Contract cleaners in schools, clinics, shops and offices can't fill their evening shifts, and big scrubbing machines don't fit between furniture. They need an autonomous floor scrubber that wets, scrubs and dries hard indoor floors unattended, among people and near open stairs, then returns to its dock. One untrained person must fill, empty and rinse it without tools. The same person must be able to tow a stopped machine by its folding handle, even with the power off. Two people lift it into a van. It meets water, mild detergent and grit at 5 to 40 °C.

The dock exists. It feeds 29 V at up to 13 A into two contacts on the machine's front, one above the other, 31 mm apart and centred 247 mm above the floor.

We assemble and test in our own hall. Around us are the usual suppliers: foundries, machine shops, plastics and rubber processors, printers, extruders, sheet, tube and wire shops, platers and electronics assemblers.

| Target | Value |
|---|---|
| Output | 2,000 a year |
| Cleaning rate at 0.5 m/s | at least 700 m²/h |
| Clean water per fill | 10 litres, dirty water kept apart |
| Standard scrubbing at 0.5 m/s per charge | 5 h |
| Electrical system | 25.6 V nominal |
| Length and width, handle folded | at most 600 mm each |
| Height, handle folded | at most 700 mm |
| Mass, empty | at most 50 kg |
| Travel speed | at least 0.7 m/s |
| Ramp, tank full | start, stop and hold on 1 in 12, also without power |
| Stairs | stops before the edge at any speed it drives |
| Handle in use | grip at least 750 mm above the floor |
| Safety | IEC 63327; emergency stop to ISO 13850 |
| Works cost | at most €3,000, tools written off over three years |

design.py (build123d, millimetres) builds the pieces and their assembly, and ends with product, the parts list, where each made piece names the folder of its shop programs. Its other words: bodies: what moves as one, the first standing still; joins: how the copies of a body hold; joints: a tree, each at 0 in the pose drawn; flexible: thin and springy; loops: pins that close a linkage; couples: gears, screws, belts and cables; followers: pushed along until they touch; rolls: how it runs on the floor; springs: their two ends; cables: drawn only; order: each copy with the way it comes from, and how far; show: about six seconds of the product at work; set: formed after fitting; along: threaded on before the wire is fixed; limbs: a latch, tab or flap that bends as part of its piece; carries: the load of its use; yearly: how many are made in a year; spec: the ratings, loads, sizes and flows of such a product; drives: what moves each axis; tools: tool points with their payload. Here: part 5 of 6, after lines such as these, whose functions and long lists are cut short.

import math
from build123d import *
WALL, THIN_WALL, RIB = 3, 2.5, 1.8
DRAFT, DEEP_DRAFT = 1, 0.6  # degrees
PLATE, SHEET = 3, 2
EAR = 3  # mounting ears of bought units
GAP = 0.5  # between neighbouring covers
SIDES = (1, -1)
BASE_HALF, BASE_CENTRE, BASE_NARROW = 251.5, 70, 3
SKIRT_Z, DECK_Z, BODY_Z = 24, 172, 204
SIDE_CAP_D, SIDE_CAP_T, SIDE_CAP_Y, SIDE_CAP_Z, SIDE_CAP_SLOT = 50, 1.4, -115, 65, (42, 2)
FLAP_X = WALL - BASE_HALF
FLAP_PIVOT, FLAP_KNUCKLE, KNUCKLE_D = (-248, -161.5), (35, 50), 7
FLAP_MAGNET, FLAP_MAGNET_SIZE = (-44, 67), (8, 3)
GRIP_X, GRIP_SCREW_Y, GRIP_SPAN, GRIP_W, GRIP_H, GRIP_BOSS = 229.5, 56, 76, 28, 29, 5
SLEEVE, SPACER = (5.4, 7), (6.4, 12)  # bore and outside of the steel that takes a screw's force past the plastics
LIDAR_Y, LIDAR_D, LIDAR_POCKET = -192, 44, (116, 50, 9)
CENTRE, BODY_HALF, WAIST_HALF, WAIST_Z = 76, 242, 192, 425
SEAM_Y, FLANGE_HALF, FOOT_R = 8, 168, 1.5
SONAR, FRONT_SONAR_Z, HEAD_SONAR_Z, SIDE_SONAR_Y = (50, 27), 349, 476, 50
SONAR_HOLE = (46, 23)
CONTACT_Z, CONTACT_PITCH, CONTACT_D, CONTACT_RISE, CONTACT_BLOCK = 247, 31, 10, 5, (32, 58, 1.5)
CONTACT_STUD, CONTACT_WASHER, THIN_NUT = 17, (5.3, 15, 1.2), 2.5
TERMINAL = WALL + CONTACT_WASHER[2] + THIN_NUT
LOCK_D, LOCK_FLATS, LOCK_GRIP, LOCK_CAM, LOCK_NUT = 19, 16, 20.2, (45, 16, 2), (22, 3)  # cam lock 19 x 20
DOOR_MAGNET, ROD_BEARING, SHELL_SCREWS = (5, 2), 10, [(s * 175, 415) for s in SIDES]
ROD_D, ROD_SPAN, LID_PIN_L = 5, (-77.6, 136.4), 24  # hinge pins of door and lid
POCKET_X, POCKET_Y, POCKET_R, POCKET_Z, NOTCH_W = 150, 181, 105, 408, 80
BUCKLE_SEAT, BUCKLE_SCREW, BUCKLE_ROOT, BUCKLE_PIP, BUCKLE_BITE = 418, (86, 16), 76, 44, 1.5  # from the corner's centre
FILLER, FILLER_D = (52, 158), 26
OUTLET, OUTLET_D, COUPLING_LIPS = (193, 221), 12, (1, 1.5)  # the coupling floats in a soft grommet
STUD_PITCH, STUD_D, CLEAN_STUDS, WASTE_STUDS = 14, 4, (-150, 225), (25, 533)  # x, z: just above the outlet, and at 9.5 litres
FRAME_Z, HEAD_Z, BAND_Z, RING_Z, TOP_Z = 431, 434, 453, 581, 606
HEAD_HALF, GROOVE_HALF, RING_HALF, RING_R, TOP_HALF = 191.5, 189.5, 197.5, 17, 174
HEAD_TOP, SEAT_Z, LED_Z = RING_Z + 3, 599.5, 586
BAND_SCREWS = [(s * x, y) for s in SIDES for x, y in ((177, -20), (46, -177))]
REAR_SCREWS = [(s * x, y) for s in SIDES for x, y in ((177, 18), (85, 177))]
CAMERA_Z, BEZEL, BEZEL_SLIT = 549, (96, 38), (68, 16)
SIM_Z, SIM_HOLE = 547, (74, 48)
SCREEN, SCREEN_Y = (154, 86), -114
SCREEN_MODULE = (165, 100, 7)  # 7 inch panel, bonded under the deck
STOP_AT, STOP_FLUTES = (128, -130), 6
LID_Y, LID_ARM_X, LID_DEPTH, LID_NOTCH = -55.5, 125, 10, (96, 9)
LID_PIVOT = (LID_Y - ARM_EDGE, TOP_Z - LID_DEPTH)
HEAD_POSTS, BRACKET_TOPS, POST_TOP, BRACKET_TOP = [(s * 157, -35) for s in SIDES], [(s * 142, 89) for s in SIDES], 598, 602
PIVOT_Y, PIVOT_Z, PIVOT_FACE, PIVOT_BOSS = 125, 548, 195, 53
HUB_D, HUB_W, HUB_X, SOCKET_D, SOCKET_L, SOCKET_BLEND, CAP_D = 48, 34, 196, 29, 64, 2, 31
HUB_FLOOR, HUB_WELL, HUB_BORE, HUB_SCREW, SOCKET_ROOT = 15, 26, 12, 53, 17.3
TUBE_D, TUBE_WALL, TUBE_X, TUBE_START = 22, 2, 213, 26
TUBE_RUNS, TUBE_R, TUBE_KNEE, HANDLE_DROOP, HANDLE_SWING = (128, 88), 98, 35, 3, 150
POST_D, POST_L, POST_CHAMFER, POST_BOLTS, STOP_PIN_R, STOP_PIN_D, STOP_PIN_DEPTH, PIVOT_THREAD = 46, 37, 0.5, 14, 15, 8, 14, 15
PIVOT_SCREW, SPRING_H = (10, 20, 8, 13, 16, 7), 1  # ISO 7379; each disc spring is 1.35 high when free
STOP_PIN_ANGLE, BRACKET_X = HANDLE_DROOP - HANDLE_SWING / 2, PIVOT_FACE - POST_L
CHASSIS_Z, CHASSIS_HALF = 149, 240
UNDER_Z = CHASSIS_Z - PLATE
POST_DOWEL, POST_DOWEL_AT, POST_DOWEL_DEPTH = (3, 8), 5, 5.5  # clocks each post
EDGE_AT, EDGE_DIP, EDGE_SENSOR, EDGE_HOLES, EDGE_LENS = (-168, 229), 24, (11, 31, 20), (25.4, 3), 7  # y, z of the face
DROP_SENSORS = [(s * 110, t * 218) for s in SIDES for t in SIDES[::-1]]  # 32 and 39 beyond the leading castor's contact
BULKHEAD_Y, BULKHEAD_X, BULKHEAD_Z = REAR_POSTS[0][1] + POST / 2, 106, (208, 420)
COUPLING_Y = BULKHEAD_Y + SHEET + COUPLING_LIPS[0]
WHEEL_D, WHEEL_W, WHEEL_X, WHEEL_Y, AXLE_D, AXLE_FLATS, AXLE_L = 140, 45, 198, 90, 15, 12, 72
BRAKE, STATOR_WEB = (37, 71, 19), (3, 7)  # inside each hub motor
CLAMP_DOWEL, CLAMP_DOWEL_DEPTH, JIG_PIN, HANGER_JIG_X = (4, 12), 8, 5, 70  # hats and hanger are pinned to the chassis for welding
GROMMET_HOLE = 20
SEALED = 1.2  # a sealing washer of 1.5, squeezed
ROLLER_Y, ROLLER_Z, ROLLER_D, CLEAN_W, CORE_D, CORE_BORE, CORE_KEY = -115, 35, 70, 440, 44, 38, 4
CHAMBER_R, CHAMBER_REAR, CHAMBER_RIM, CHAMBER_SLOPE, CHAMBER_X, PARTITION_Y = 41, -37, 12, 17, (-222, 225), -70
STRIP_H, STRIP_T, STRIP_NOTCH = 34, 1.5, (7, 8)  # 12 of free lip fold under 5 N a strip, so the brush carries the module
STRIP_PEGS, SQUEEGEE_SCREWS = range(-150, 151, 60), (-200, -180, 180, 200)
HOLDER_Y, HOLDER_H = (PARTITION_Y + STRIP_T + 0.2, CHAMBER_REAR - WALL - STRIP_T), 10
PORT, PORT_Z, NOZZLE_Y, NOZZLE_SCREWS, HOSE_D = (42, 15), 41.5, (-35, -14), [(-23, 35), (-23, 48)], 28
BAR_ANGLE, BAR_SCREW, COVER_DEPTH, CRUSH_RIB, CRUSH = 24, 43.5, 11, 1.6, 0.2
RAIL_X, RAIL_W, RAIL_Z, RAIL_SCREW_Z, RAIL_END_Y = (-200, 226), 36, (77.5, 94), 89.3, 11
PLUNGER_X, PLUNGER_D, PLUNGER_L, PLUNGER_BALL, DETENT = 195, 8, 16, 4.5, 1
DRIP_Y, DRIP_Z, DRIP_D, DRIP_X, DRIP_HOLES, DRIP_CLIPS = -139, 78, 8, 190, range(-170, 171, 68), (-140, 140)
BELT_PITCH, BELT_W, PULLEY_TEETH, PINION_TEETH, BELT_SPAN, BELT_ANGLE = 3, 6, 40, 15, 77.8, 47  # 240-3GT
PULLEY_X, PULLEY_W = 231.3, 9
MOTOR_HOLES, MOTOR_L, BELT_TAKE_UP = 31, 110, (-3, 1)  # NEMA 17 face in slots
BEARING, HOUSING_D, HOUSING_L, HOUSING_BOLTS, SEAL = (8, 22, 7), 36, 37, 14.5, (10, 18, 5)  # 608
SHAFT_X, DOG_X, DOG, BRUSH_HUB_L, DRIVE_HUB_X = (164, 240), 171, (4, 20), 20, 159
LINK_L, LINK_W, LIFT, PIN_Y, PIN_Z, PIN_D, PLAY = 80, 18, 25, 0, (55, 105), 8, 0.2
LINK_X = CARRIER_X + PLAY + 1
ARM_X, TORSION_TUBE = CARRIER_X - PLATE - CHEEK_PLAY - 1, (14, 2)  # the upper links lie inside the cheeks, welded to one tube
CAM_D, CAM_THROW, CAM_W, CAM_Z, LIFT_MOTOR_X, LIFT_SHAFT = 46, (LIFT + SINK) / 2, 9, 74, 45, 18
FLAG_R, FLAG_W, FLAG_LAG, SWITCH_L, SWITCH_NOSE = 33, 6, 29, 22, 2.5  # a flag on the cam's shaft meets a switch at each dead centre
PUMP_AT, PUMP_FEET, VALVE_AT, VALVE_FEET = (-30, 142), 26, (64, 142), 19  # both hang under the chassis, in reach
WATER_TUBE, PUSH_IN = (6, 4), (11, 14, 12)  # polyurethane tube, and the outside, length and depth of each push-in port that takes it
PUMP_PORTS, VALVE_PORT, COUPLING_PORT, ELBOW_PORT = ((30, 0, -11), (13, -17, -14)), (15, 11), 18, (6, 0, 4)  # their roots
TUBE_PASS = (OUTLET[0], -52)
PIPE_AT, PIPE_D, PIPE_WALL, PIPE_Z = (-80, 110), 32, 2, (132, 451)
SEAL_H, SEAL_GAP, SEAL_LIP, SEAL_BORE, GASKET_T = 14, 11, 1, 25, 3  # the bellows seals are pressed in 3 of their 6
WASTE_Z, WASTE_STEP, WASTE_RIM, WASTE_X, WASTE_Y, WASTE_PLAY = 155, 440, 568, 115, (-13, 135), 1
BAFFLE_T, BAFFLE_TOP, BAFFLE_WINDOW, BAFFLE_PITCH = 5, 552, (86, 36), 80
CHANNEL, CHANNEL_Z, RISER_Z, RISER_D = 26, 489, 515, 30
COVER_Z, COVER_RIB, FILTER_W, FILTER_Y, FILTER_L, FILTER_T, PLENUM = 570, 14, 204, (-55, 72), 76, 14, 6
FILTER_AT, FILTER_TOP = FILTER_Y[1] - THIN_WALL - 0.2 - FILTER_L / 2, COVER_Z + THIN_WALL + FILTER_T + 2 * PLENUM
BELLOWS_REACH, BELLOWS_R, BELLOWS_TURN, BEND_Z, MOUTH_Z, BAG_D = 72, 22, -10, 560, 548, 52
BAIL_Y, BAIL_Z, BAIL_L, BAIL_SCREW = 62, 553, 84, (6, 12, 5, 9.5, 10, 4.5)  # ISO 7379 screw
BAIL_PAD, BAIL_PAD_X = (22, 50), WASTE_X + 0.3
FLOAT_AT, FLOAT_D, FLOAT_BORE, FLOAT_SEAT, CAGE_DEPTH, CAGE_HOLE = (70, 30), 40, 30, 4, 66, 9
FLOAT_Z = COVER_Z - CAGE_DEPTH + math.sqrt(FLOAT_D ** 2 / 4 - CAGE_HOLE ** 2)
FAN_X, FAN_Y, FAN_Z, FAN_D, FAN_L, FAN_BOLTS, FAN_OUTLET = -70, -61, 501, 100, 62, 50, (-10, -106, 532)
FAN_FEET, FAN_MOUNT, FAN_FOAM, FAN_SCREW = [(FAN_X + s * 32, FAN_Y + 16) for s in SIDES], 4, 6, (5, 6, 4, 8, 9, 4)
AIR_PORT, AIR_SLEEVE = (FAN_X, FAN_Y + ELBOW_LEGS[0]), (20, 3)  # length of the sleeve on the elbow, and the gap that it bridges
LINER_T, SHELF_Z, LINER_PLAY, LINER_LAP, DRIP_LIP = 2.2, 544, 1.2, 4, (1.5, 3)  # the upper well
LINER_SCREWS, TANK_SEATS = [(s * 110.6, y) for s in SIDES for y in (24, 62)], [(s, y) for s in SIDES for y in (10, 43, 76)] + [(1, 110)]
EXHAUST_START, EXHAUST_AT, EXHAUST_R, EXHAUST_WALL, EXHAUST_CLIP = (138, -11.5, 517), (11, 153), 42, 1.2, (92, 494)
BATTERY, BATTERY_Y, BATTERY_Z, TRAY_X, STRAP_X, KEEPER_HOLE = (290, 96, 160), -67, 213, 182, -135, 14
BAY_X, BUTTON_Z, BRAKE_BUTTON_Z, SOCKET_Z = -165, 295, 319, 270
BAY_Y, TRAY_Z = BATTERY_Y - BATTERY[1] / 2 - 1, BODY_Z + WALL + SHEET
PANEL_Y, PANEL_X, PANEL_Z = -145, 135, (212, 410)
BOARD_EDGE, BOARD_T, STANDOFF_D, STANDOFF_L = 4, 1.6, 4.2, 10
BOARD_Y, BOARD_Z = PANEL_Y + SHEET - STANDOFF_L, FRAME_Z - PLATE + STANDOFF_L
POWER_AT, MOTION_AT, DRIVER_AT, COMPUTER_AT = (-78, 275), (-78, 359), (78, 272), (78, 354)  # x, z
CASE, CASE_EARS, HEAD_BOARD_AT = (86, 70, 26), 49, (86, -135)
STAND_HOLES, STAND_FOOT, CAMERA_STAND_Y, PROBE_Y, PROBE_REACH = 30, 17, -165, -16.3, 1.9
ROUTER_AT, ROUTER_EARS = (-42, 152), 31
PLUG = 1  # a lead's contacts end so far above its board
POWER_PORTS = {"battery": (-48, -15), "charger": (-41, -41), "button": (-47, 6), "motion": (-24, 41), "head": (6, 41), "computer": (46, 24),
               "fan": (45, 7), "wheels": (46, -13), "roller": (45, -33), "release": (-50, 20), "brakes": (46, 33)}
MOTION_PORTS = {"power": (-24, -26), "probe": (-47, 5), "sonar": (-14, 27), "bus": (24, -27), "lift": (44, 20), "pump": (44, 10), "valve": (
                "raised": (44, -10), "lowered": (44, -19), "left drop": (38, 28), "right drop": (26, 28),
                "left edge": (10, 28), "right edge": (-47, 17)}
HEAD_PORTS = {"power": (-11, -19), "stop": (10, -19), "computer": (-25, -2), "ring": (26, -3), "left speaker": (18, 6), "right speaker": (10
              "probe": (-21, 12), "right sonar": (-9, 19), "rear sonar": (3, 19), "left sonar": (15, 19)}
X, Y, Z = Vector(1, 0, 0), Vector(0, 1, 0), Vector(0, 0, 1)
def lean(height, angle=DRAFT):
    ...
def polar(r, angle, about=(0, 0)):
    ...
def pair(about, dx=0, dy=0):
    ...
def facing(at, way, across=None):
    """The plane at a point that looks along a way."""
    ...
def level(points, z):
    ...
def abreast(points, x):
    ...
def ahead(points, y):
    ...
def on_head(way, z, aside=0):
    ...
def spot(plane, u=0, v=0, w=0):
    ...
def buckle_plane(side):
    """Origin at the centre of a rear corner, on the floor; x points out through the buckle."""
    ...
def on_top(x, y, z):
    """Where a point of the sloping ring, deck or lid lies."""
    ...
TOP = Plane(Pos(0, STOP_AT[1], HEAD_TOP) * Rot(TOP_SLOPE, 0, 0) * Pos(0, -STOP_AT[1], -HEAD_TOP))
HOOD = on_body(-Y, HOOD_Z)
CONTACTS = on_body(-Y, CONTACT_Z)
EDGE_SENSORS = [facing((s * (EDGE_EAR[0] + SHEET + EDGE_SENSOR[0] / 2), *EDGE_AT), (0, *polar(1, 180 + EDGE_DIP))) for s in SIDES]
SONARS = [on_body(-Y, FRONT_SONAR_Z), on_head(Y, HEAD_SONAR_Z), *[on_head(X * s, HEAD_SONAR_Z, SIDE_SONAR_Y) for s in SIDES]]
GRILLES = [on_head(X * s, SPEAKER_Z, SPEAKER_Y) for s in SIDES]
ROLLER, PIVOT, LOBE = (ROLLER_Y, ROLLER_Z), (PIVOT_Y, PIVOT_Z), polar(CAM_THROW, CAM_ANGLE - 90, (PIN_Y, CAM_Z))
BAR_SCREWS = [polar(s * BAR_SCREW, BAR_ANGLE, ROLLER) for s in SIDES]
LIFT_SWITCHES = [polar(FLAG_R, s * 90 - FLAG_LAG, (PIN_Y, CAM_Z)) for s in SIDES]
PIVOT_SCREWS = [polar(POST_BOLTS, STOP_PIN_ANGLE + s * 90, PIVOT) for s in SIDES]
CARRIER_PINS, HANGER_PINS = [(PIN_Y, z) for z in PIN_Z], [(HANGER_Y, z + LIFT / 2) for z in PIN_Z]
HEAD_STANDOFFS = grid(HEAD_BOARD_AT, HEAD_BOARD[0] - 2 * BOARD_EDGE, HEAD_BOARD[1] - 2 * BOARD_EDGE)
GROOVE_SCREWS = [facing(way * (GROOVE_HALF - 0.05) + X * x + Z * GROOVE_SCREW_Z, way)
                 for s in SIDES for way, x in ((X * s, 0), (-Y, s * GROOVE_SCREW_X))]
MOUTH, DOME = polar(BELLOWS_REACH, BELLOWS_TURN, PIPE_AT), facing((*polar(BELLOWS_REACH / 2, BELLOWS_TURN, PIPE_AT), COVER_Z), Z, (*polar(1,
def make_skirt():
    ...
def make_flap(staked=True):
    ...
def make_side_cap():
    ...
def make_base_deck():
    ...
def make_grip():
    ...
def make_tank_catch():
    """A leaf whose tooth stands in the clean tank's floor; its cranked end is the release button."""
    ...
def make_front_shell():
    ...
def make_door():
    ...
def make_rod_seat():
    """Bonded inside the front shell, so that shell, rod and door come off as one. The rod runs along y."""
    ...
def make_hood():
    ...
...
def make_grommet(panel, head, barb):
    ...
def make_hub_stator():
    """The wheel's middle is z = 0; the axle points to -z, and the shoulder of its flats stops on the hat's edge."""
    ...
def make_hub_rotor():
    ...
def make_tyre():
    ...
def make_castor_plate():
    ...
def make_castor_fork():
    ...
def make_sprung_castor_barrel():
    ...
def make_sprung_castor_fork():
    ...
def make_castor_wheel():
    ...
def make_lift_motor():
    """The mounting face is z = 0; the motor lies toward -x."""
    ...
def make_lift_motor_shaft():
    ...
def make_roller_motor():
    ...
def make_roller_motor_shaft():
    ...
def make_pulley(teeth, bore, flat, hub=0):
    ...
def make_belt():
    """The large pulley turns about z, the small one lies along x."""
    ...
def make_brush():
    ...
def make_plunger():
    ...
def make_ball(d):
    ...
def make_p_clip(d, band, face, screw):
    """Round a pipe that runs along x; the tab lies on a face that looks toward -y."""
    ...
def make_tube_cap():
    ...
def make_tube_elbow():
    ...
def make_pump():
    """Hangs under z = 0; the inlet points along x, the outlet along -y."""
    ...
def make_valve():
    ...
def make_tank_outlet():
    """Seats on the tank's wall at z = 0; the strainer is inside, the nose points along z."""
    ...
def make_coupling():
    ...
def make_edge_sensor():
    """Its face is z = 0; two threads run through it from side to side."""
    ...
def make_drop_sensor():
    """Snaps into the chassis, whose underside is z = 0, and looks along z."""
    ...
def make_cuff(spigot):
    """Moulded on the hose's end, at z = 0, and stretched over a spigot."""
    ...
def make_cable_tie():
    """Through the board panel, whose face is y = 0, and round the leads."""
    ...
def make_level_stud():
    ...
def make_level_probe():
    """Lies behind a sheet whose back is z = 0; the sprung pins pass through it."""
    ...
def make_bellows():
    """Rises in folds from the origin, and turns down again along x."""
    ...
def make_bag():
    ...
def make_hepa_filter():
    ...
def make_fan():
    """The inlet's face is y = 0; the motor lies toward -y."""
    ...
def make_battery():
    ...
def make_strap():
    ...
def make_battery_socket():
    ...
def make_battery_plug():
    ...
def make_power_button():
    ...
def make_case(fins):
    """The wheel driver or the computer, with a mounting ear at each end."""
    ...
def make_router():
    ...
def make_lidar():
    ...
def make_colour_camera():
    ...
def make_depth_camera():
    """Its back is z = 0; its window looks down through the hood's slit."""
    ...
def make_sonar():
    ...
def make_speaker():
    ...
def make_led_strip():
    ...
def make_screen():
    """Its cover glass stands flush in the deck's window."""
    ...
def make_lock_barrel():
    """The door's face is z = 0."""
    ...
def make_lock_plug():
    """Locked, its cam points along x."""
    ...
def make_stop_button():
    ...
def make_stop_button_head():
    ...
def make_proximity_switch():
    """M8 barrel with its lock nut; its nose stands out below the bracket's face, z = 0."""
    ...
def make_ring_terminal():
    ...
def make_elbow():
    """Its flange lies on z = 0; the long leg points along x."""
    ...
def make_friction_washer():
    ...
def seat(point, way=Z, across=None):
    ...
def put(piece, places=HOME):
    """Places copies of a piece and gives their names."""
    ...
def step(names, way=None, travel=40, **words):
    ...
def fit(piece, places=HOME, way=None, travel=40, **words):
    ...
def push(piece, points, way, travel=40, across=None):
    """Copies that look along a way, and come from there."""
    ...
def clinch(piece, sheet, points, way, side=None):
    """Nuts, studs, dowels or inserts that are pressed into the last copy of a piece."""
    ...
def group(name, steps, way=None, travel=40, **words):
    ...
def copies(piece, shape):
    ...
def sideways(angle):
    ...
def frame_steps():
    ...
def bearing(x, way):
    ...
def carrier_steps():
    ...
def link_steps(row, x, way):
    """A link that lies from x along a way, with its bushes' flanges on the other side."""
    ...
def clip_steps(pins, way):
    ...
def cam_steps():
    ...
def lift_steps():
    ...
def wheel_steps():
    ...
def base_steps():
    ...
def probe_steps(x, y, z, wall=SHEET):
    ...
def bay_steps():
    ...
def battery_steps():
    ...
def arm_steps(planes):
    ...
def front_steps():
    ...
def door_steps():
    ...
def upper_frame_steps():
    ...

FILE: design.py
def upper_well_steps():
    liner = [fit("Upper well"), push("Face seal", [(*AIR_PORT, COVER_Z - SEAL_GAP), (*PIPE_AT, CHANNEL_Z - SEAL_GAP)], Z, 150),
             fit("Suction pipe", [Pos(*PIPE_AT, PIPE_Z[0])], -Z), *probe_steps(WASTE_STUDS[0], PROBE_Y - LINER_T, WASTE_STUDS[1], LINER_T)]
    return [*group("upper well", liner, Z, 480), push("Sealing washer", level(LINER_SCREWS, FRAME_Z + LINER_T), Z, 180),
            push("Screw M4x10", level(LINER_SCREWS, FRAME_Z + LINER_T + SEALED), Z, 180), push("Hose cuff 32", [(*PIPE_AT, PIPE_Z[0])], -Z)]


def head_steps():
    front, stop, up = on_head(-Y, CAMERA_Z), [TOP.location * Pos(*STOP_AT, TOP_Z)], TOP.z_dir
    rear = [fit("Rear shell"), *[fit("Sonar", [p.location], p.z_dir) for p in SONARS[1:]],
            *[fit("Speaker", [p.offset(-WALL).location], -p.z_dir) for p in GRILLES]]
    deck = [fit("Top deck", [TOP.location]), fit("LED strip", [TOP.offset(LED_Z).location], -up),
            step(put("Stop button", stop) + put("Stop button head", stop), up),
            push("Panel nut", [on_top(*STOP_AT, TOP_Z - WALL)], -up), fit("Screen", [seat(on_top(0, SCREEN_Y, TOP_Z), up)], -up)]
    return [fit("Trim", path=[[0, 0, 7], [0, -220, 0]]), push("Head board", [(*HEAD_BOARD_AT, BOARD_Z)], Z),
            push("Screw M3x6", level(HEAD_STANDOFFS, BOARD_Z + BOARD_T), Z), fit("Band", way=-Y, travel=220), fit("Bezel", [front.location], front.z_dir),
            push("Screw M4x30", level(BAND_SCREWS, BAND_Z + WALL), Z, 170), *[fit("Groove screw", [p.location], p.z_dir) for p in GROOVE_SCREWS],
            *group("rear shell", rear, path=[[0, 0, 5], [0, 200, 0]]), push("Screw M4x8", level(REAR_SCREWS, HEAD_Z), Z, 160),
            *pivot_steps(1), *pivot_steps(-1), *upper_well_steps(), fit("Light ring", [TOP.location], up), *group("top deck", deck, up),
            push("Screw M5x12", level(HEAD_POSTS, POST_TOP + WALL), Z), push("Screw M5x8", level(BRACKET_TOPS, BRACKET_TOP + WALL), Z)]


def pivot_steps(side):
    out, root = X * side, BRACKET_X
    return [push("Pivot post", [(side * root, *PIVOT)], out, 50, sideways(STOP_PIN_ANGLE)),
            push("Screw M5x12", abreast(PIVOT_SCREWS, side * (root - PLATE)), -out),
            push("Stop pin", [(side * (PIVOT_FACE - STOP_PIN_DEPTH), *polar(STOP_PIN_R, STOP_PIN_ANGLE, PIVOT))], out)]


def handle_steps():
    arm, floor, steps = -sideways(HANDLE_DROOP), HUB_X + HUB_FLOOR, []
    for side in SIDES:
        steps += [fit(piece, [seat((side * x, *PIVOT), X * side * way, arm)], X * side) for piece, x, way in (
            ("Friction washer", PIVOT_FACE, 1), ("Handle hub", HUB_X, 1), ("Handle bush", floor, 1),
            ("Disc spring", floor + 1, 1), ("Disc spring", floor + 1 + 2 * SPRING_H, -1), ("Disc spring", floor + 1 + 2 * SPRING_H, 1),
            ("Pivot screw", PIVOT_FACE + PIVOT_SCREW[1], 1), ("Pivot cap", HUB_X + HUB_W + 0.1, 1))]
    steps += [fit("Handle tube", [Pos(0, *PIVOT) * Rot(HANDLE_DROOP, 0, 0)], arm, 60)]
    return steps + [push("Tapping screw 3.5x9.5", [Vector(s * (TUBE_X + SOCKET_D / 2 - 1.2), *PIVOT) + arm * HUB_SCREW], X * s) for s in SIDES]


def stud_steps(points, wall):
    return [push("Level stud", points, -Y), push("Sealing washer", [Vector(p) + Y * wall for p in points], Y),
            push("Lock nut M4", [Vector(p) + Y * (wall + SEALED) for p in points], Y)]


def waste_steps():
    inside = WASTE_X - lean(WASTE_RIM - BAIL_Z, DEEP_DRAFT) - THIN_WALL - 0.04
    studs = ahead(pair(WASTE_STUDS, STUD_PITCH / 2), waste_walls(WASTE_STUDS[1], 0)[0])
    inlet = [fit("Bellows", [Pos(*PIPE_AT, RISER_Z) * Rot(0, 0, BELLOWS_TURN)]), fit("Bag", [Pos(*MOUTH, MOUTH_Z + 10)], -Z)]
    cover = [fit("Float cage", [Pos(*FLOAT_AT, COVER_Z)]), push("Float", [(*FLOAT_AT, FLOAT_Z)], Z, 80), fit("Waste cover", way=Z),
             push("HEPA filter", [(0, FILTER_AT, COVER_Z + THIN_WALL + PLENUM)], Z),
             *group("filter lid", [fit("Filter lid", [Pos(0, 0, FILTER_TOP)]), fit("Filter seal", [Pos(0, 0, FILTER_TOP - GASKET_T)], -Z)], Z)]
    steps = [fit("Waste tank"), *stud_steps(studs, THIN_WALL), *[push("Washer M5", [(s * BAIL_PAD_X, BAIL_Y, BAIL_Z)], X * s) for s in SIDES],
             fit("Bail", [Pos(0, BAIL_Y, BAIL_Z)], path=[[0, 0, -12], [0, 120, 0]])]
    for side in SIDES:
        steps += [push("Bail screw", [(side * (BAIL_PAD_X + 1 + BAIL_SCREW[1]), BAIL_Y, BAIL_Z)], X * side),
                  *[push(name, [(side * x, BAIL_Y, BAIL_Z)], -X * side) for name, x in (("Washer M5", inside), ("Thin nut M5", inside - 1))]]
    return steps + [fit("Baffle", [Plane.YZ.offset(WASTE_STUDS[0] - BAFFLE_T / 2).location], Z, 420),
                    *group("inlet", inlet, Z, 280), push("Waste gasket", [(0, 0, WASTE_RIM)], Z), *group("waste cover", cover, Z, 80)]


def clean_tank_steps():
    def wall(x, z):
        return x, SEAM_Y + 2 * GAP + lean(z - WAIST_Z, DEEP_DRAFT), z
    corners = [buckle_plane(s) for s in SIDES]
    return [fit("Clean tank"), *stud_steps([wall(*p) for p in pair(CLEAN_STUDS, STUD_PITCH / 2)], WALL), fit("Tank floor", way=-Z),
            push("Tank outlet", [Vector(wall(*OUTLET)) - Y * 0.05], -Y), fit("Buckle", [p.location for p in corners], Z, 60),
            push("Tapping screw 3.5x13", [spot(p, BUCKLE_SCREW[0], s * BUCKLE_SCREW[1], BUCKLE_SEAT + WALL) for p in corners for s in SIDES], Z),
            push("Filler cap", [(*FILLER, POCKET_Z)], Z)]


def module_steps():
    end, bar, middle = -CLEAN_W / 2, CHAMBER_X[0] - COVER_DEPTH, STRIP_H / 2
    squeegee = [fit("Squeegee holder", [Pos(0, sum(HOLDER_Y) / 2, middle)]),
                clinch("Insert M3", "Squeegee holder", [(x, HOLDER_Y[1], middle) for x in SQUEEGEE_SCREWS], Y),
                push("Front strip", [(0, HOLDER_Y[0], middle)], -Y), push("Rear strip", [(0, HOLDER_Y[1], middle)], Y)]
    roller = [fit("Brush", [seat((0, *ROLLER), X)]), push("Drive hub", [(DRIVE_HUB_X, *ROLLER)], X, 70), fit("Idle hub", [seat((end, *ROLLER), X)], -X)]
    return [fit("Chamber"), clinch("Insert M4", "Chamber", abreast(BAR_SCREWS, CHAMBER_X[0]), -X), *group("squeegee", squeegee, -Z),
            push("Screw M3x12", [(x, CHAMBER_REAR + lean(SKIRT_Z - middle + 2), middle) for x in SQUEEGEE_SCREWS], Y),
            *group("roller", roller, -X, 460), *group("end cover", [fit("End cover"), bearing(bar, -X)], -X),
            push("Retaining bar", [(bar, *ROLLER)], -X, across=sideways(BAR_ANGLE)), push("Screw M4x20", abreast(BAR_SCREWS, bar - SHEET), -X)]


def flap_steps():
    return [fit("Flap"), push("Side cap", [(SIDE_CAP_T - BASE_HALF, SIDE_CAP_Y, SIDE_CAP_Z)], -X), push("Flap magnet", [(FLAP_X + 0.5, *FLAP_MAGNET)], X)]


LOWER_LINKS = ("lower left link", "lower right link")
LINKS = {**{name: link_steps(0, s * LINK_X, X * s) for s, name in zip(SIDES, LOWER_LINKS)},
         "upper links": [fit("Torsion tube", [seat((0, *HANGER_PINS[1]), X)]), *link_steps(1, ARM_X, -X), *link_steps(1, -ARM_X, X)]}
CARRIER_CLIPS = clip_steps(CARRIER_PINS, -Y)
CARRIER, MODULE, BATTERY_DOOR, FLAP, CLEAN_TANK, WASTE_TANK = carrier_steps(), module_steps(), door_steps(), flap_steps(), clean_tank_steps(), waste_steps()
LID = [fit("Lid", [TOP.location]), *arm_steps([facing(on_top(s * LID_ARM_X, *LID_PIVOT), X, TOP.y_dir) for s in SIDES])]
HANDLE, ECCENTRIC = handle_steps(), cam_steps()
ORDER = [*frame_steps(), *lift_steps(), *wheel_steps(), *base_steps(), *bay_steps(), *battery_steps(),
         *upper_frame_steps(), *group("front shell", front_steps(), -Y, 270), push("Screw M4x10", ahead(SHELL_SCREWS, BULKHEAD_Y + SHEET), Y),
         *head_steps(), *HANDLE, *group("waste tank", WASTE_TANK, Z, 460),
         *group("lid", LID, turn={"at": list(on_top(0, *LID_PIVOT)), "axis": [1, 0, 0], "angle": 85}, path=[[0, 0, -4], [0, 35, 0], [0, 0, 60]]),
         *[fit("Lid pin", [seat(on_top(s * (LID_ARM_X - LID_PIN_L / 2), *LID_PIVOT), X * s)],
               path=[[-s * 27, 0, 0], [0, 0, -40], [s * 78, 0, 0], [0, 0, 22], [0, 179, 2], [-s * 29, 0, 0], [0, 46, 0], [-s * 25, 20, 0],
                     [-s * 35, 12, 0], [-s * 87, 0, 0], [0, 0, -28], [0, 40, 0]]) for s in SIDES],
         fit("SIM flap", [on_head(Y, SIM_Z).location], on_head(Y, SIM_Z).z_dir), *group("clean tank", CLEAN_TANK, Y, 260),
         *group("flap", FLAP, -X), fit("Flap pin", [Pos(*FLAP_PIVOT, SKIRT_Z)], -Z)]


# ================================================================ cables and hoses
def lead(d, finish, *corners, carried=0, bend=3.4):
    """A cable along corners, rounded to so many diameters; the last ones may ride on the carrier."""
    points = [Vector(p) for p in corners]
    ways = [(b - a).normalized() for a, b in zip(points, points[1:])]
    bodies = ["frame"] * (len(points) - carried) + ["carrier"] * carried
    through = [(bodies[0], points[0], ways[0])]
    for body, corner, before, after in zip(bodies[1:], points[1:], ways, ways[1:]):
        half = math.radians(before.get_angle(after)) / 2
        reach, inward = bend * d * math.tan(half), (after - before).normalized() * bend * d * (1 / math.cos(half) - 1)
        through += [(body, corner - before * reach, before), (body, corner + inward, (before + after).normalized()), (body, corner + after * reach, after)]
    through.append((bodies[-1], points[-1], ways[-1]))
    apart = [a for a, b in zip(through, through[1:]) if (a[1] - b[1]).length > 1] + through[-1:]
    return {"d": d, "finish": finish, "through": [[body, list(point), list(way)] for body, point, way in apart]}


def twin(name, *corners):
    """A red and a black wire side by side."""
    return {f"{name} {pole}": lead(1.4, finish, *[Vector(p) + Vector(1, -0.5, 0.5) * side for p in corners], bend=6)
            for side, pole, finish in ((1, "plus", SUPPLY), (-1, "minus", MOTOR))}


def power(port, aside=0):
    return POWER_AT[0] + POWER_PORTS[port][0] + aside, BOARD_Y - BOARD_T - PLUG, POWER_AT[1] + POWER_PORTS[port][1]


def motion(port):
    return MOTION_AT[0] + MOTION_PORTS[port][0], BOARD_Y - BOARD_T - PLUG, MOTION_AT[1] + MOTION_PORTS[port][1]


def downward(port, x, z, y=-152):
    """From the motion board through the cable ties and the harness slot, down to that height."""
    start = motion(port)
    return [start, (start[0], -179, start[2]), (x, -179, min(start[2], 374)), (x, y, min(start[2], 374)), (x, y, 228), (x, -144, 208), (x, -144, z)]


def head(port, aside=0):
    return HEAD_BOARD_AT[0] + HEAD_PORTS[port][0], HEAD_BOARD_AT[1] + HEAD_PORTS[port][1] + aside, BOARD_Z + BOARD_T + PLUG


def tube_end(origin, root, way):
    """The floor of a push-in port."""
    return Vector(origin) + Vector(root) + way * (PUSH_IN[1] - PUSH_IN[2])


def terminal(side):
    return spot(CONTACTS, -19, side * CONTACT_PITCH / 2, -TERMINAL - 3)


SUPPLY, MOTOR, SIGNAL, WATER, HOSE = "red rubber", "black rubber", "grey rubber", "#8fb8d8 plastic", "#3a3c3f rubber"
AXLE_END, CASE_SIDE, CASE_FRONT, CASE_TOP = WHEEL_X - AXLE_L, COMPUTER_AT[0] - CASE[0] / 2, PANEL_Y - CASE[2], COMPUTER_AT[1] + CASE[1] / 2
SWITCH_TAIL = LIFT_MOTOR_X - PLATE - SWITCH_NOSE + SWITCH_L
PUMP_IN, PUMP_OUT = [tube_end((*PUMP_AT, UNDER_Z), root, way) for root, way in zip(PUMP_PORTS, (X, -Y))]
VALVE_IN, VALVE_OUT = [tube_end((*VALVE_AT, UNDER_Z), (s * VALVE_PORT[0], 0, -VALVE_PORT[1]), X * s) for s in SIDES]
EDGE_LEADS = [[spot(sensor, 0, EDGE_SENSOR[1] / 2 + rise, -14) for rise in (16, 0)] for sensor in EDGE_SENSORS]
CABLES = {
    "battery lead": lead(7, SUPPLY, (-BATTERY[0] / 2, -40, 340), (-172, -40, 340), (-165, -45, 270), (BAY_X, BAY_Y + 18.8, SOCKET_Z)),
    "battery socket": lead(6.5, SUPPLY, (BAY_X, BAY_Y - 16, SOCKET_Z), (-172, -190, 280), (-122, -190, 256), power("battery")),
    "power button": lead(3, SIGNAL, (BAY_X, BAY_Y - 18, BUTTON_Z), (BAY_X, -178, BUTTON_Z), (-125, -178, 281), power("button")),
    "release button": lead(4, SIGNAL, (BAY_X, BAY_Y - 18, BRAKE_BUTTON_Z), (BAY_X, -158, BRAKE_BUTTON_Z), (-150, -182, 312), (-128, -182, 295),
                           power("release")),
    "brake release": lead(3, SUPPLY, power("brakes"), (-32, -194, 308), (55, -194, 297), (55, CASE_FRONT, 297)),
    "wheel driver": lead(6, SUPPLY, power("wheels"), (-32, -194, 262), (55, -194, 247), (55, CASE_FRONT, 247)),
    "computer": lead(3, SUPPLY, power("computer"), (-32, -179, 299), (60, -184, 325), (60, CASE_FRONT, 325)),
    "motion board": lead(4, SIGNAL, power("motion"), (-102, -192, 306), (-102, -192, 343), motion("power")),
    "head board": lead(4.5, SUPPLY, power("head"), (-72, -183, 316), (-72, -183, 395), (-39, -154, 413), (-39, -156, 486), (75, -154, 485), head("power")),
    "fan": lead(5, MOTOR, power("fan"), (-33, -186, 282), (-28, -186, 372), (-33, -150, 412), (-33, -150, 440), (-15, -129, 501), (FAN_X + 30, -129, FAN_Z)),
    "roller motor": lead(5, MOTOR, power("roller"), (-33, -190, 251), (-30, -190, 211), (-30, -134, 215), (-30, -134, 170),
                         (30, -61, 170), (30, -61, 73), (95, -66, 74), (RAIL_X[1] - MOTOR_L, -66, 74), carried=3),
    "left wheel": lead(6, MOTOR, (CASE_SIDE, -160, 265), (13, -160, 265), (13, -160, 232), (13, -138, 205), (13, -136, 178),
                       (132, -40, 175), (134, 10, 178), (116, 112, 178), (116, 112, 130), (99, WHEEL_Y, 70), (AXLE_END, WHEEL_Y, WHEEL_D / 2)),
    "right wheel": lead(6, MOTOR, (CASE_SIDE, -160, 285), (6, -160, 285), (6, -160, 232), (6, -136, 207), (6, -136, 178),
                        (-132, -40, 178), (-134, 10, 178), (-116, 112, 178), (-116, 112, 130), (-99, WHEEL_Y, 70), (-AXLE_END, WHEEL_Y, WHEEL_D / 2)),
    "lift motor": lead(3, MOTOR, *downward("lift", 0, 155), (146, -51, 155), (146, 100, 161), (113, 165, 166), (113, 165, CAM_Z),
                       (61, 122, CAM_Z), (LIFT_MOTOR_X + 16, PIN_Y + 95, CAM_Z)),
    "pump": lead(3, MOTOR, *downward("pump", -4, 159), (141, -48, 159), (141, 98, 162), (109, 167, 166), (109, 167, 95),
                 (PUMP_AT[0] - 20, PUMP_AT[1], 95), (PUMP_AT[0] - 20, PUMP_AT[1], UNDER_Z - 35)),
    "valve": lead(3, MOTOR, *downward("valve", -8, 163), (152, -45, 165), (148, 100, 168), (113, 171, 170), (113, 171, 90), (*VALVE_AT, 90),
                  (*VALVE_AT, UNDER_Z - 40)),
    **{f"{end} switch": lead(3, SIGNAL, *downward(end, x, 163), (83, -33, 163), (83, -33, 139), *abreast(way, 83), (SWITCH_TAIL, *way[-1]))
       for end, x, way in (("raised", -12, [(16, 139), LIFT_SWITCHES[0]]), ("lowered", -10, [(28, 139), (28, 45), LIFT_SWITCHES[1]]))},
    **{f"{side} drop sensor": lead(3, SIGNAL, *downward(f"{side} drop", x, 156, -147.5), (front[0] / 2, -160, 156), (front[0], -160, 156),
                                   (front[0], front[1] + GROMMET_HOLE / 2, 156))
       for side, x, front in zip(("left", "right"), (-2, -14), DROP_SENSORS[::2])},
    **{f"{side} rear drop sensor": lead(3, SIGNAL, (front[0] + s * GROMMET_HOLE / 2, front[1], 156), (s * 135, front[1], 156), (s * 135, -160, 156),
                                        (s * 216, -90, 156), (s * 216, 146, 156), (s * 164, 172, 156), (s * 140, rear[1], 156),
                                        (rear[0] + s * GROMMET_HOLE / 2, rear[1], 156))
       for side, s, front, rear in zip(("left", "right"), SIDES, DROP_SENSORS[::2], DROP_SENSORS[1::2])},
    "left edge sensor": lead(3, SIGNAL, motion("left edge"), (-68, -176, 387), (-40, -187, 368), (100, -196, 340), (146, -176, 310), *EDGE_LEADS[0]),
    "right edge sensor": lead(3, SIGNAL, motion("right edge"), (-125, -176, 376), (-142, -168, 350), (-142, -166, 290), *EDGE_LEADS[1]),
    "motion bus": lead(3, SIGNAL, motion("bus"), (-54, -179, 332), (45, -184, 329), (45, CASE_FRONT, 329)),
    "wheel bus": lead(3, SIGNAL, (100, -160, COMPUTER_AT[1] - CASE[1] / 2), (100, -160, DRIVER_AT[1] + CASE[1] / 2)),
    "clean probe": lead(3, SIGNAL, motion("probe"), (-123, -179, 364), (-146, -170, 380), (-150, -100, 388), (-150, -3, 388),
                        (CLEAN_STUDS[0], BULKHEAD_Y - 4, CLEAN_STUDS[1] + 6)),
    "lidar": lead(4, SIGNAL, (CASE_SIDE, -160, 326), (20, -160, 326), (20, -168, 290), (20, -168, 238), (20, -143, 208),
                  (20, -143, 126), (12, LIDAR_Y + 12, 126), (12, LIDAR_Y + 12, UNDER_Z - EAR)),
    # The front shell's leads hang in loops, so that it stands 200 ahead while they are plugged in.
    "charge plus": lead(3.5, SUPPLY, terminal(1), (-50, -211, 262), (-50, -198, 335), (-116, -196, 335), (-116, -204, 234), power("charger", 2.5)),
    "charge minus": lead(3.5, MOTOR, terminal(-1), (-56, -216, 230), (-56, -200, 329), (-122, -196, 329), (-122, -204, 234), power("charger", -2.5)),
    "front sonar": lead(3, SIGNAL, motion("sonar"), (-92, -186, 386), (-92, -206, 250), (-66, -208, 250), (-66, -194, 347),
                        spot(SONARS[0], -SONAR_HOLE[0] / 2, 0, -9)),

    "depth camera": lead(3.5, SIGNAL, (80, CASE_FRONT, 370), (80, -190, 370), (80, -208, 260), (32, -208, 260), (32, -176, 387), (0, -174, 387),
                         spot(HOOD, w=-WALL)),
    "colour camera": lead(3.5, SIGNAL, (40, -160, CASE_TOP), (40, -160, 398), (33, -155, 415), (33, -155, 440),
                          (28, -146, 500), (28, -146, 549), (28, CAMERA_STAND_Y, CAMERA_Z)),
    "screen": lead(4, SIGNAL, (40, -150, CASE_TOP), (40, -150, 398), (31, -149, 415), (33, -149, 440), (32, -133, 518),
                   on_top(36, -135, TOP_Z - WALL - SCREEN_MODULE[2])),
    "head data": lead(3.5, SIGNAL, (48, -150, CASE_TOP), (48, -150, 398), (39, -149, 415), (39, -149, 464), (63, -137, 464), head("computer")),
    "router": lead(4, SIGNAL, (48, -160, CASE_TOP), (48, -159, 398), (41, -155, 415), (39, -156, 494), (130, -150, 494), (172, -80, 494),
                   (172, 124, 494), (115, 177, 494), (ROUTER_AT[0], 180, 494), (ROUTER_AT[0], ROUTER_AT[1] + 11, 494)),
    "stop button": lead(4, SUPPLY, head("stop"), (100, -150, 470), (128, -130, 545), on_top(*STOP_AT, TOP_Z - 30)),
    **twin("light ring", head("ring", -1), (110, -138, 470), (70, -170, 555), on_top(70, 4.5 - TOP_HALF, LED_Z)),  # on poles 1 and 2
    **twin("left speaker", head("left speaker"), (104, -131, 520), (170, -80, 550), (170, 55, 561), spot(GRILLES[0], w=-WALL - 5.5)),
    **twin("right speaker", head("right speaker"), (96, -131, 530), (-120, -150, 535), (-170, -80, 550), (-170, 55, 561), spot(GRILLES[1], w=-WALL - 5.5)),
    "left sonar": lead(3, SIGNAL, head("left sonar"), (101, -116, 476), (150, -122, 476), (183, -80, 476),
                       (183, SIDE_SONAR_Y - SONAR_HOLE[0] / 2, HEAD_SONAR_Z)),
    "right sonar": lead(3, SIGNAL, head("right sonar"), (77, -116, 486), (10, -141, 484), (-120, -150, 480), (-183, -80, 476),
                        (-183, SIDE_SONAR_Y - SONAR_HOLE[0] / 2, HEAD_SONAR_Z)),
    "rear sonar": lead(3, SIGNAL, head("rear sonar"), (89, -116, 486), (172, -80, 486), (172, 122, 486), (125, 171, 486),
                       (70, 183, 476), (SONAR_HOLE[0] / 2, 183, HEAD_SONAR_Z)),
    "waste probe": lead(3, SIGNAL, head("probe"), (65, -123, 475), (WASTE_STUDS[0], -50, 490), (WASTE_STUDS[0], -50, WASTE_STUDS[1]),
                        (WASTE_STUDS[0], PROBE_Y - LINER_T - 8, WASTE_STUDS[1])),
    "tank tube": lead(WATER_TUBE[0], WATER, tube_end(*ahead([OUTLET], COUPLING_Y), -Y * COUPLING_PORT, -Y), (*TUBE_PASS, OUTLET[1]),
                      (*TUBE_PASS, CHASSIS_Z + 11), (190, 75, 160), (190, VALVE_AT[1], 188), (190, VALVE_AT[1], VALVE_IN.Z), VALVE_IN),
    "valve tube": lead(WATER_TUBE[0], WATER, VALVE_OUT, PUMP_IN),
    "drip tube": lead(WATER_TUBE[0], WATER, PUMP_OUT, (PUMP_OUT.X, 88, PUMP_OUT.Z), (120, 99, 132), (120, -6, 132), (106, -36, 108), (106, DRIP_Y, 113),
                      (DRIP_X + ELBOW_PORT[0], DRIP_Y, 117), tube_end((DRIP_X, DRIP_Y, DRIP_Z), ELBOW_PORT, Z), carried=4),
    "suction hose": lead(HOSE_D, HOSE, (*PIPE_AT, PIPE_Z[0]), (*PIPE_AT, PORT_Z), (0, 21, PORT_Z), (0, NOZZLE_Y[1], PORT_Z), carried=2, bend=3.07),
    "exhaust hose": lead(HOSE_D, HOSE, FAN_OUTLET, (EXHAUST_START[0], FAN_OUTLET[1], EXHAUST_START[2]), EXHAUST_START, bend=3.1),
}


if __name__ == "__main__":
    assembly = Compound(children=[
        *copies("Chassis", make_chassis()),  # Chassis
        *copies("Clinch nut M5", make_clinch_nut(5)),  # Clinch nut M5
        *copies("Clinch nut M4", make_clinch_nut(4)),  # Clinch nut M4
        *copies("Clinch stud M5", make_clinch_stud(5)),  # Clinch stud M5
        *copies("Clinch stud M4", make_clinch_stud(4)),  # Clinch stud M4
        *copies("Hat bracket", make_hat_bracket()),  # Hat bracket
        *copies("Link hanger", make_link_hanger()),  # Link hanger
        *copies("Grommet", make_grommet(PLATE, 1.5, 2)),  # Grommet
        *copies("Post", make_post()),  # Post
        *copies("Post dowel", make_dowel(*POST_DOWEL)),  # Post dowel
        *copies("Post spacer", ring(*SPACER, WALL)),  # Post spacer
        *copies("Proximity switch", make_proximity_switch()),  # Proximity switch
        *copies("Flap strike", make_flap_strike()),  # Flap strike
        *copies("Pump", make_pump()),  # Pump
        *copies("Lock nut M4", make_lock_nut(4, 7, 3.2, 5)),  # Lock nut M4
        *copies("Valve", make_valve()),  # Valve
        *copies("Lidar", make_lidar()),  # Lidar
        *copies("Drop sensor", make_drop_sensor()),  # Drop sensor
        *copies("Edge sensor", make_edge_sensor()),  # Edge sensor
        *copies("Lift bracket", make_lift_bracket()),  # Lift bracket
        *copies("Lift motor", make_lift_motor()),  # Lift motor
        *copies("Lift motor shaft", make_lift_motor_shaft()),  # Lift motor shaft
        *copies("Cam", make_cam()),  # Cam
        *copies("Cam hub", make_cam_hub()),  # Cam hub
        *copies("Cam washer", ring(4.3, 16, 1)),  # Cam washer
        *copies("Cam strap", make_cam_strap()),  # Cam strap
        *copies("Cam flag", make_cam_flag()),  # Cam flag
        *copies("Large washer", ring(4.3, 12, 1)),  # Large washer
        *copies("Rail", make_rail()),  # Rail
        *copies("Carrier", make_carrier()),  # Carrier
        *copies("Drive plate", make_drive_plate()),  # Drive plate
        *copies("Bearing housing", make_bearing_housing()),  # Bearing housing
        *copies("Bearing outer ring", ring(12.6, *BEARING[1:])),  # Bearing outer ring
        *copies("Bearing inner ring", ring(BEARING[0], 12.5, BEARING[2])),  # Bearing inner ring
        *copies("Drive shaft", make_drive_shaft()),  # Drive shaft
        *copies("Shaft seal", ring(*SEAL)),  # Shaft seal
        *copies("Dog", make_dowel(*DOG)),  # Dog
        *copies("Roller motor", make_roller_motor()),  # Roller motor
        *copies("Roller motor shaft", make_roller_motor_shaft()),  # Roller motor shaft
        *copies("Pinion", make_pulley(PINION_TEETH, 5.04, 2.02)),  # Pinion
        *copies("Pulley", make_pulley(PULLEY_TEETH, BEARING[0], 3.4, PULLEY_X - RAIL_X[1])),  # Pulley
        *copies("Belt", make_belt()),  # Belt
        *copies("Belt case", make_belt_case()),  # Belt case
        *copies("Nozzle", make_nozzle()),  # Nozzle
        *copies("Lock nut M3", make_lock_nut(3, 5.5, 2.4, 4)),  # Lock nut M3
        *copies("Port seal", make_port_seal()),  # Port seal
        *copies("Hose cuff 28", make_cuff(HOSE_D)),  # Hose cuff 28
        *copies("Drip bar", make_drip_bar()),  # Drip bar
        *copies("P-clip", make_p_clip(DRIP_D, 1.2, ROLLER_Y - RAIL_W / 2 - DRIP_Y, RAIL_SCREW_Z - DRIP_Z)),  # P-clip
        *copies("Tube cap", make_tube_cap()),  # Tube cap
        *copies("Tube elbow", make_tube_elbow()),  # Tube elbow
        *copies("Chamber", make_chamber()),  # Chamber
        *copies("Insert M4", make_insert(4)),  # Insert M4
        *copies("Squeegee holder", make_squeegee_holder()),  # Squeegee holder
        *copies("Insert M3", make_insert(3)),  # Insert M3
        *copies("Front strip", make_front_strip()),  # Front strip
        *copies("Rear strip", make_rear_strip()),  # Rear strip
        *copies("Brush", make_brush()),  # Brush
        *copies("Drive hub", make_drive_hub()),  # Drive hub
        *copies("Idle hub", make_idle_hub()),  # Idle hub
        *copies("End cover", make_end_cover()),  # End cover
        *copies("Retaining bar", make_retaining_bar()),  # Retaining bar
        *copies("Plunger", make_plunger()),  # Plunger
        *copies("Plunger ball", make_ball(PLUNGER_BALL)),  # Plunger ball
        *copies("Cross pin", make_cross_pin()),  # Cross pin
        *copies("Link pin", make_link_pin()),  # Link pin
        *copies("Link", make_link()),  # Link
        *copies("Torsion tube", make_torsion_tube()),  # Torsion tube
        *copies("Link bush", make_bush(PIN_D, PLATE, 15)),  # Link bush
        *copies("E-clip", make_e_clip()),  # E-clip
        *copies("Brush spring", make_brush_spring()),  # Brush spring
        *copies("Lock nut M5", make_lock_nut(5, 8, 4.7, 6.2)),  # Lock nut M5
        *copies("Hub stator", make_hub_stator()),  # Hub stator
        *copies("Hub brake", ring(*BRAKE, STATOR_WEB[0] - BRAKE[2])),  # Hub brake
        *copies("Hub rotor", make_hub_rotor()),  # Hub rotor
        *copies("Tyre", make_tyre()),  # Tyre
        *copies("Axle clamp", make_axle_clamp()),  # Axle clamp
        *copies("Clamp dowel", make_dowel(*CLAMP_DOWEL)),  # Clamp dowel
        *copies("Castor plate", make_castor_plate()),  # Castor plate
        *copies("Castor fork", make_castor_fork()),  # Castor fork
        *copies("Castor wheel", make_castor_wheel()),  # Castor wheel
        *copies("Sprung castor barrel", make_sprung_castor_barrel()),  # Sprung castor barrel
        *copies("Sprung castor fork", make_sprung_castor_fork()),  # Sprung castor fork
        *copies("Sprung castor wheel", make_castor_wheel()),  # Sprung castor wheel
        *copies("Skirt", make_skirt()),  # Skirt
        *copies("Side cap", make_side_cap()),  # Side cap
        *copies("Base deck", make_base_deck()),  # Base deck
        *copies("Grip", make_grip()),  # Grip
        *copies("Deck sleeve", ring(*SLEEVE, DECK_Z - CHASSIS_Z)),  # Deck sleeve
        *copies("Grip sleeve", ring(*SLEEVE, DECK_Z + GRIP_BOSS - CHASSIS_Z)),  # Grip sleeve
        *copies("Tank catch", make_tank_catch()),  # Tank catch
        *copies("Body floor", make_body_floor()),  # Body floor
        *copies("Well", make_well()),  # Well
        *copies("Upper well", make_upper_well()),  # Upper well
        *copies("Air sleeve", ring(PIPE_D - 1, PIPE_D + 3, AIR_SLEEVE[0])),  # Air sleeve
        *copies("Suction pipe", make_suction_pipe()),  # Suction pipe
        *copies("Hose cuff 32", make_cuff(PIPE_D)),  # Hose cuff 32
        *copies("Battery tray", make_battery_tray()),  # Battery tray
        *copies("Power button", make_power_button()),  # Power button
        *copies("Brake release button", make_power_button()),  # Brake release button
        *copies("Panel nut", make_nut(16, 19, 2.5)),  # Panel nut
        *copies("Battery socket", make_battery_socket()),  # Battery socket
        *copies("Left bulkhead", make_left_bulkhead()),  # Left bulkhead
        *copies("Coupling", make_coupling()),  # Coupling
        *copies("Coupling grommet", make_grommet(SHEET, *COUPLING_LIPS)),  # Coupling grommet
        *copies("Right bulkhead", make_right_bulkhead()),  # Right bulkhead
        *copies("Level probe", make_level_probe()),  # Level probe
        *copies("Board panel", make_board_panel()),  # Board panel
        *copies("Standoff", ring(3, STANDOFF_D, STANDOFF_L)),  # Standoff
        *copies("Power board", make_power_board()),  # Power board
        *copies("Motion board", make_motion_board()),  # Motion board
        *copies("Wheel driver", make_case(8)),  # Wheel driver
        *copies("Computer", make_case(12)),  # Computer
        *copies("Cable tie", make_cable_tie()),  # Cable tie
        *copies("Battery pad", make_battery_pad()),  # Battery pad
        *copies("Battery keeper", make_battery_keeper()),  # Battery keeper
        *copies("Thumb screw", make_thumb_screw()),  # Thumb screw
        *copies("Battery", make_battery()),  # Battery
        *copies("Strap", make_strap()),  # Strap
        *copies("Battery plug", make_battery_plug()),  # Battery plug
        *copies("Waist tray", make_waist_tray()),  # Waist tray
        *copies("Upper frame", make_upper_frame()),  # Upper frame
        *copies("Head post", make_head_post()),  # Head post
        *copies("Left handle bracket", make_left_handle_bracket()),  # Left handle bracket
        *copies("Right handle bracket", make_right_handle_bracket()),  # Right handle bracket
        *copies("Face seal", make_face_seal()),  # Face seal
        *copies("Fan bracket", make_fan_bracket()),  # Fan bracket
        *copies("Fan mount", make_fan_mount()),  # Fan mount
        *copies("Fan", make_fan()),  # Fan
        *copies("Fan screw", make_shoulder_screw(*FAN_SCREW)),  # Fan screw
        *copies("Elbow", make_elbow()),  # Elbow
        *copies("Exhaust pipe", make_exhaust_pipe()),  # Exhaust pipe
        *copies("Exhaust clip", make_p_clip(HOSE_D, 2, BRACKET_X - PLATE - EXHAUST_START[0], EXHAUST_START[2] - EXHAUST_CLIP[1])),  # Exhaust clip
        *copies("Stand", make_stand()),  # Stand
        *copies("Colour camera", make_colour_camera()),  # Colour camera
        *copies("Router", make_router()),  # Router
        *copies("Head board", make_head_board()),  # Head board
        *copies("Front shell", make_front_shell()),  # Front shell
        *copies("Camera plate", make_camera_plate()),  # Camera plate
        *copies("Depth camera", make_depth_camera()),  # Depth camera
        *copies("Hood", make_hood()),  # Hood
        *copies("Sonar", make_sonar()),  # Sonar
        *copies("Contact block", make_contact_block()),  # Contact block
        *copies("Contact", make_contact()),  # Contact
        *copies("Contact washer", ring(*CONTACT_WASHER)),  # Contact washer
        *copies("Contact nut", make_nut(5, 8, THIN_NUT)),  # Contact nut
        *copies("Ring terminal", make_ring_terminal()),  # Ring terminal
        *copies("Rod seat", make_rod_seat()),  # Rod seat
        *copies("Door", make_door()),  # Door
        *copies("Hinge arm", make_hinge_arm()),  # Hinge arm
        *copies("Magnet", make_dowel(*DOOR_MAGNET)),  # Magnet
        *copies("Lock barrel", make_lock_barrel()),  # Lock barrel
        *copies("Lock barrel nut", make_nut(LOCK_D, *LOCK_NUT)),  # Lock barrel nut
        *copies("Lock plug", make_lock_plug()),  # Lock plug
        *copies("Hinge rod", make_dowel(ROD_D, ROD_SPAN[1] - ROD_SPAN[0])),  # Hinge rod
        *copies("Trim", make_trim()),  # Trim
        *copies("Groove screw", make_tapping_screw(2.9, 9.5)),  # Groove screw
        *copies("Band", make_band()),  # Band
        *copies("Bezel", make_bezel()),  # Bezel
        *copies("Rear shell", make_rear_shell()),  # Rear shell
        *copies("Speaker", make_speaker()),  # Speaker
        *copies("SIM flap", make_sim_flap()),  # SIM flap
        *copies("Pivot post", make_pivot_post()),  # Pivot post
        *copies("Stop pin", make_dowel(STOP_PIN_D, 24)),  # Stop pin
        *copies("Light ring", make_light_ring()),  # Light ring
        *copies("Top deck", make_top_deck()),  # Top deck
        *copies("LED strip", make_led_strip()),  # LED strip
        *copies("Stop button", make_stop_button()),  # Stop button
        *copies("Stop button head", make_stop_button_head()),  # Stop button head
        *copies("Friction washer", make_friction_washer()),  # Friction washer
        *copies("Handle hub", make_handle_hub()),  # Handle hub
        *copies("Handle bush", make_bush(PIVOT_SCREW[0], 14, 18)),  # Handle bush
        *copies("Disc spring", make_disc_spring()),  # Disc spring
        *copies("Pivot screw", make_shoulder_screw(*PIVOT_SCREW)),  # Pivot screw
        *copies("Pivot cap", make_pivot_cap()),  # Pivot cap
        *copies("Handle tube", make_handle_tube()),  # Handle tube
        *copies("Waste tank", make_waste_tank()),  # Waste tank
        *copies("Level stud", make_level_stud()),  # Level stud
        *copies("Sealing washer", ring(STUD_D, 9, 1.5)),  # Sealing washer
        *copies("Washer M5", ring(5.3, 10, 1)),  # Washer M5
        *copies("Bail", make_bail()),  # Bail
        *copies("Bail screw", make_shoulder_screw(*BAIL_SCREW)),  # Bail screw
        *copies("Thin nut M5", make_nut(5, 8, THIN_NUT)),  # Thin nut M5
        *copies("Baffle", make_baffle()),  # Baffle
        *copies("Bellows", make_bellows()),  # Bellows
        *copies("Bag", make_bag()),  # Bag
        *copies("Waste gasket", make_waste_gasket()),  # Waste gasket
        *copies("Float cage", make_float_cage()),  # Float cage
        *copies("Float", make_ball(FLOAT_D)),  # Float
        *copies("Waste cover", make_waste_cover()),  # Waste cover
        *copies("HEPA filter", make_hepa_filter()),  # HEPA filter
        *copies("Filter lid", make_filter_lid()),  # Filter lid
        *copies("Filter seal", make_filter_seal()),  # Filter seal
        *copies("Lid", make_lid()),  # Lid
        *copies("Lid pin", make_knurled_pin(ROD_D, LID_PIN_L, WALL)),  # Lid pin
        *copies("Screen", make_screen()),  # Screen
        *copies("Clean tank", make_clean_tank()),  # Clean tank
        *copies("Tank floor", make_tank_floor()),  # Tank floor
        *copies("Tank outlet", make_tank_outlet()),  # Tank outlet
        *copies("Buckle", make_buckle()),  # Buckle
        *copies("Filler cap", make_filler_cap()),  # Filler cap
        *copies("Flap", make_flap()),  # Flap
        *copies("Flap magnet", make_dowel(*FLAP_MAGNET_SIZE)),  # Flap magnet
        *copies("Flap pin", make_knurled_pin(3, 32, 8)),  # Flap pin
        *copies("Screw M3x6", make_button_screw(3, 6)),  # Screw M3x6
        *copies("Screw M3x8", make_button_screw(3, 8)),  # Screw M3x8
        *copies("Screw M3x12", make_button_screw(3, 12)),  # Screw M3x12
        *copies("Screw M4x8", make_button_screw(4, 8)),  # Screw M4x8
        *copies("Screw M4x10", make_button_screw(4, 10)),  # Screw M4x10
        *copies("Screw M4x20", make_button_screw(4, 20)),  # Screw M4x20
        *copies("Screw M4x30", make_button_screw(4, 30)),  # Screw M4x30
        *copies("Screw M5x8", make_button_screw(5, 8)),  # Screw M5x8
        *copies("Screw M5x12", make_button_screw(5, 12)),  # Screw M5x12
        *copies("Screw M5x25", make_button_screw(5, 25)),  # Screw M5x25
        *copies("Screw M5x30", make_button_screw(5, 30)),  # Screw M5x30
        *copies("Screw M5x35", make_button_screw(5, 35)),  # Screw M5x35
        *copies("Screw M6x16", make_button_screw(6, 16)),  # Screw M6x16
        *copies("Tapping screw 2.9x9.5", make_tapping_screw(2.9, 9.5)),  # Tapping screw 2.9x9.5
        *copies("Tapping screw 2.9x13", make_tapping_screw(2.9, 13)),  # Tapping screw 2.9x13
        *copies("Tapping screw 3.5x9.5", make_tapping_screw(3.5, 9.5)),  # Tapping screw 3.5x9.5
        *copies("Tapping screw 3.5x13", make_tapping_screw(3.5, 13)),  # Tapping screw 3.5x13
    ])

WHITE, BLACK, GREY, ZINC, STAINLESS, ALUMINIUM = "#ededee plastic", "#161617 plastic", "#6f7275 plastic", "zinc steel", "stainless steel", "aluminium"
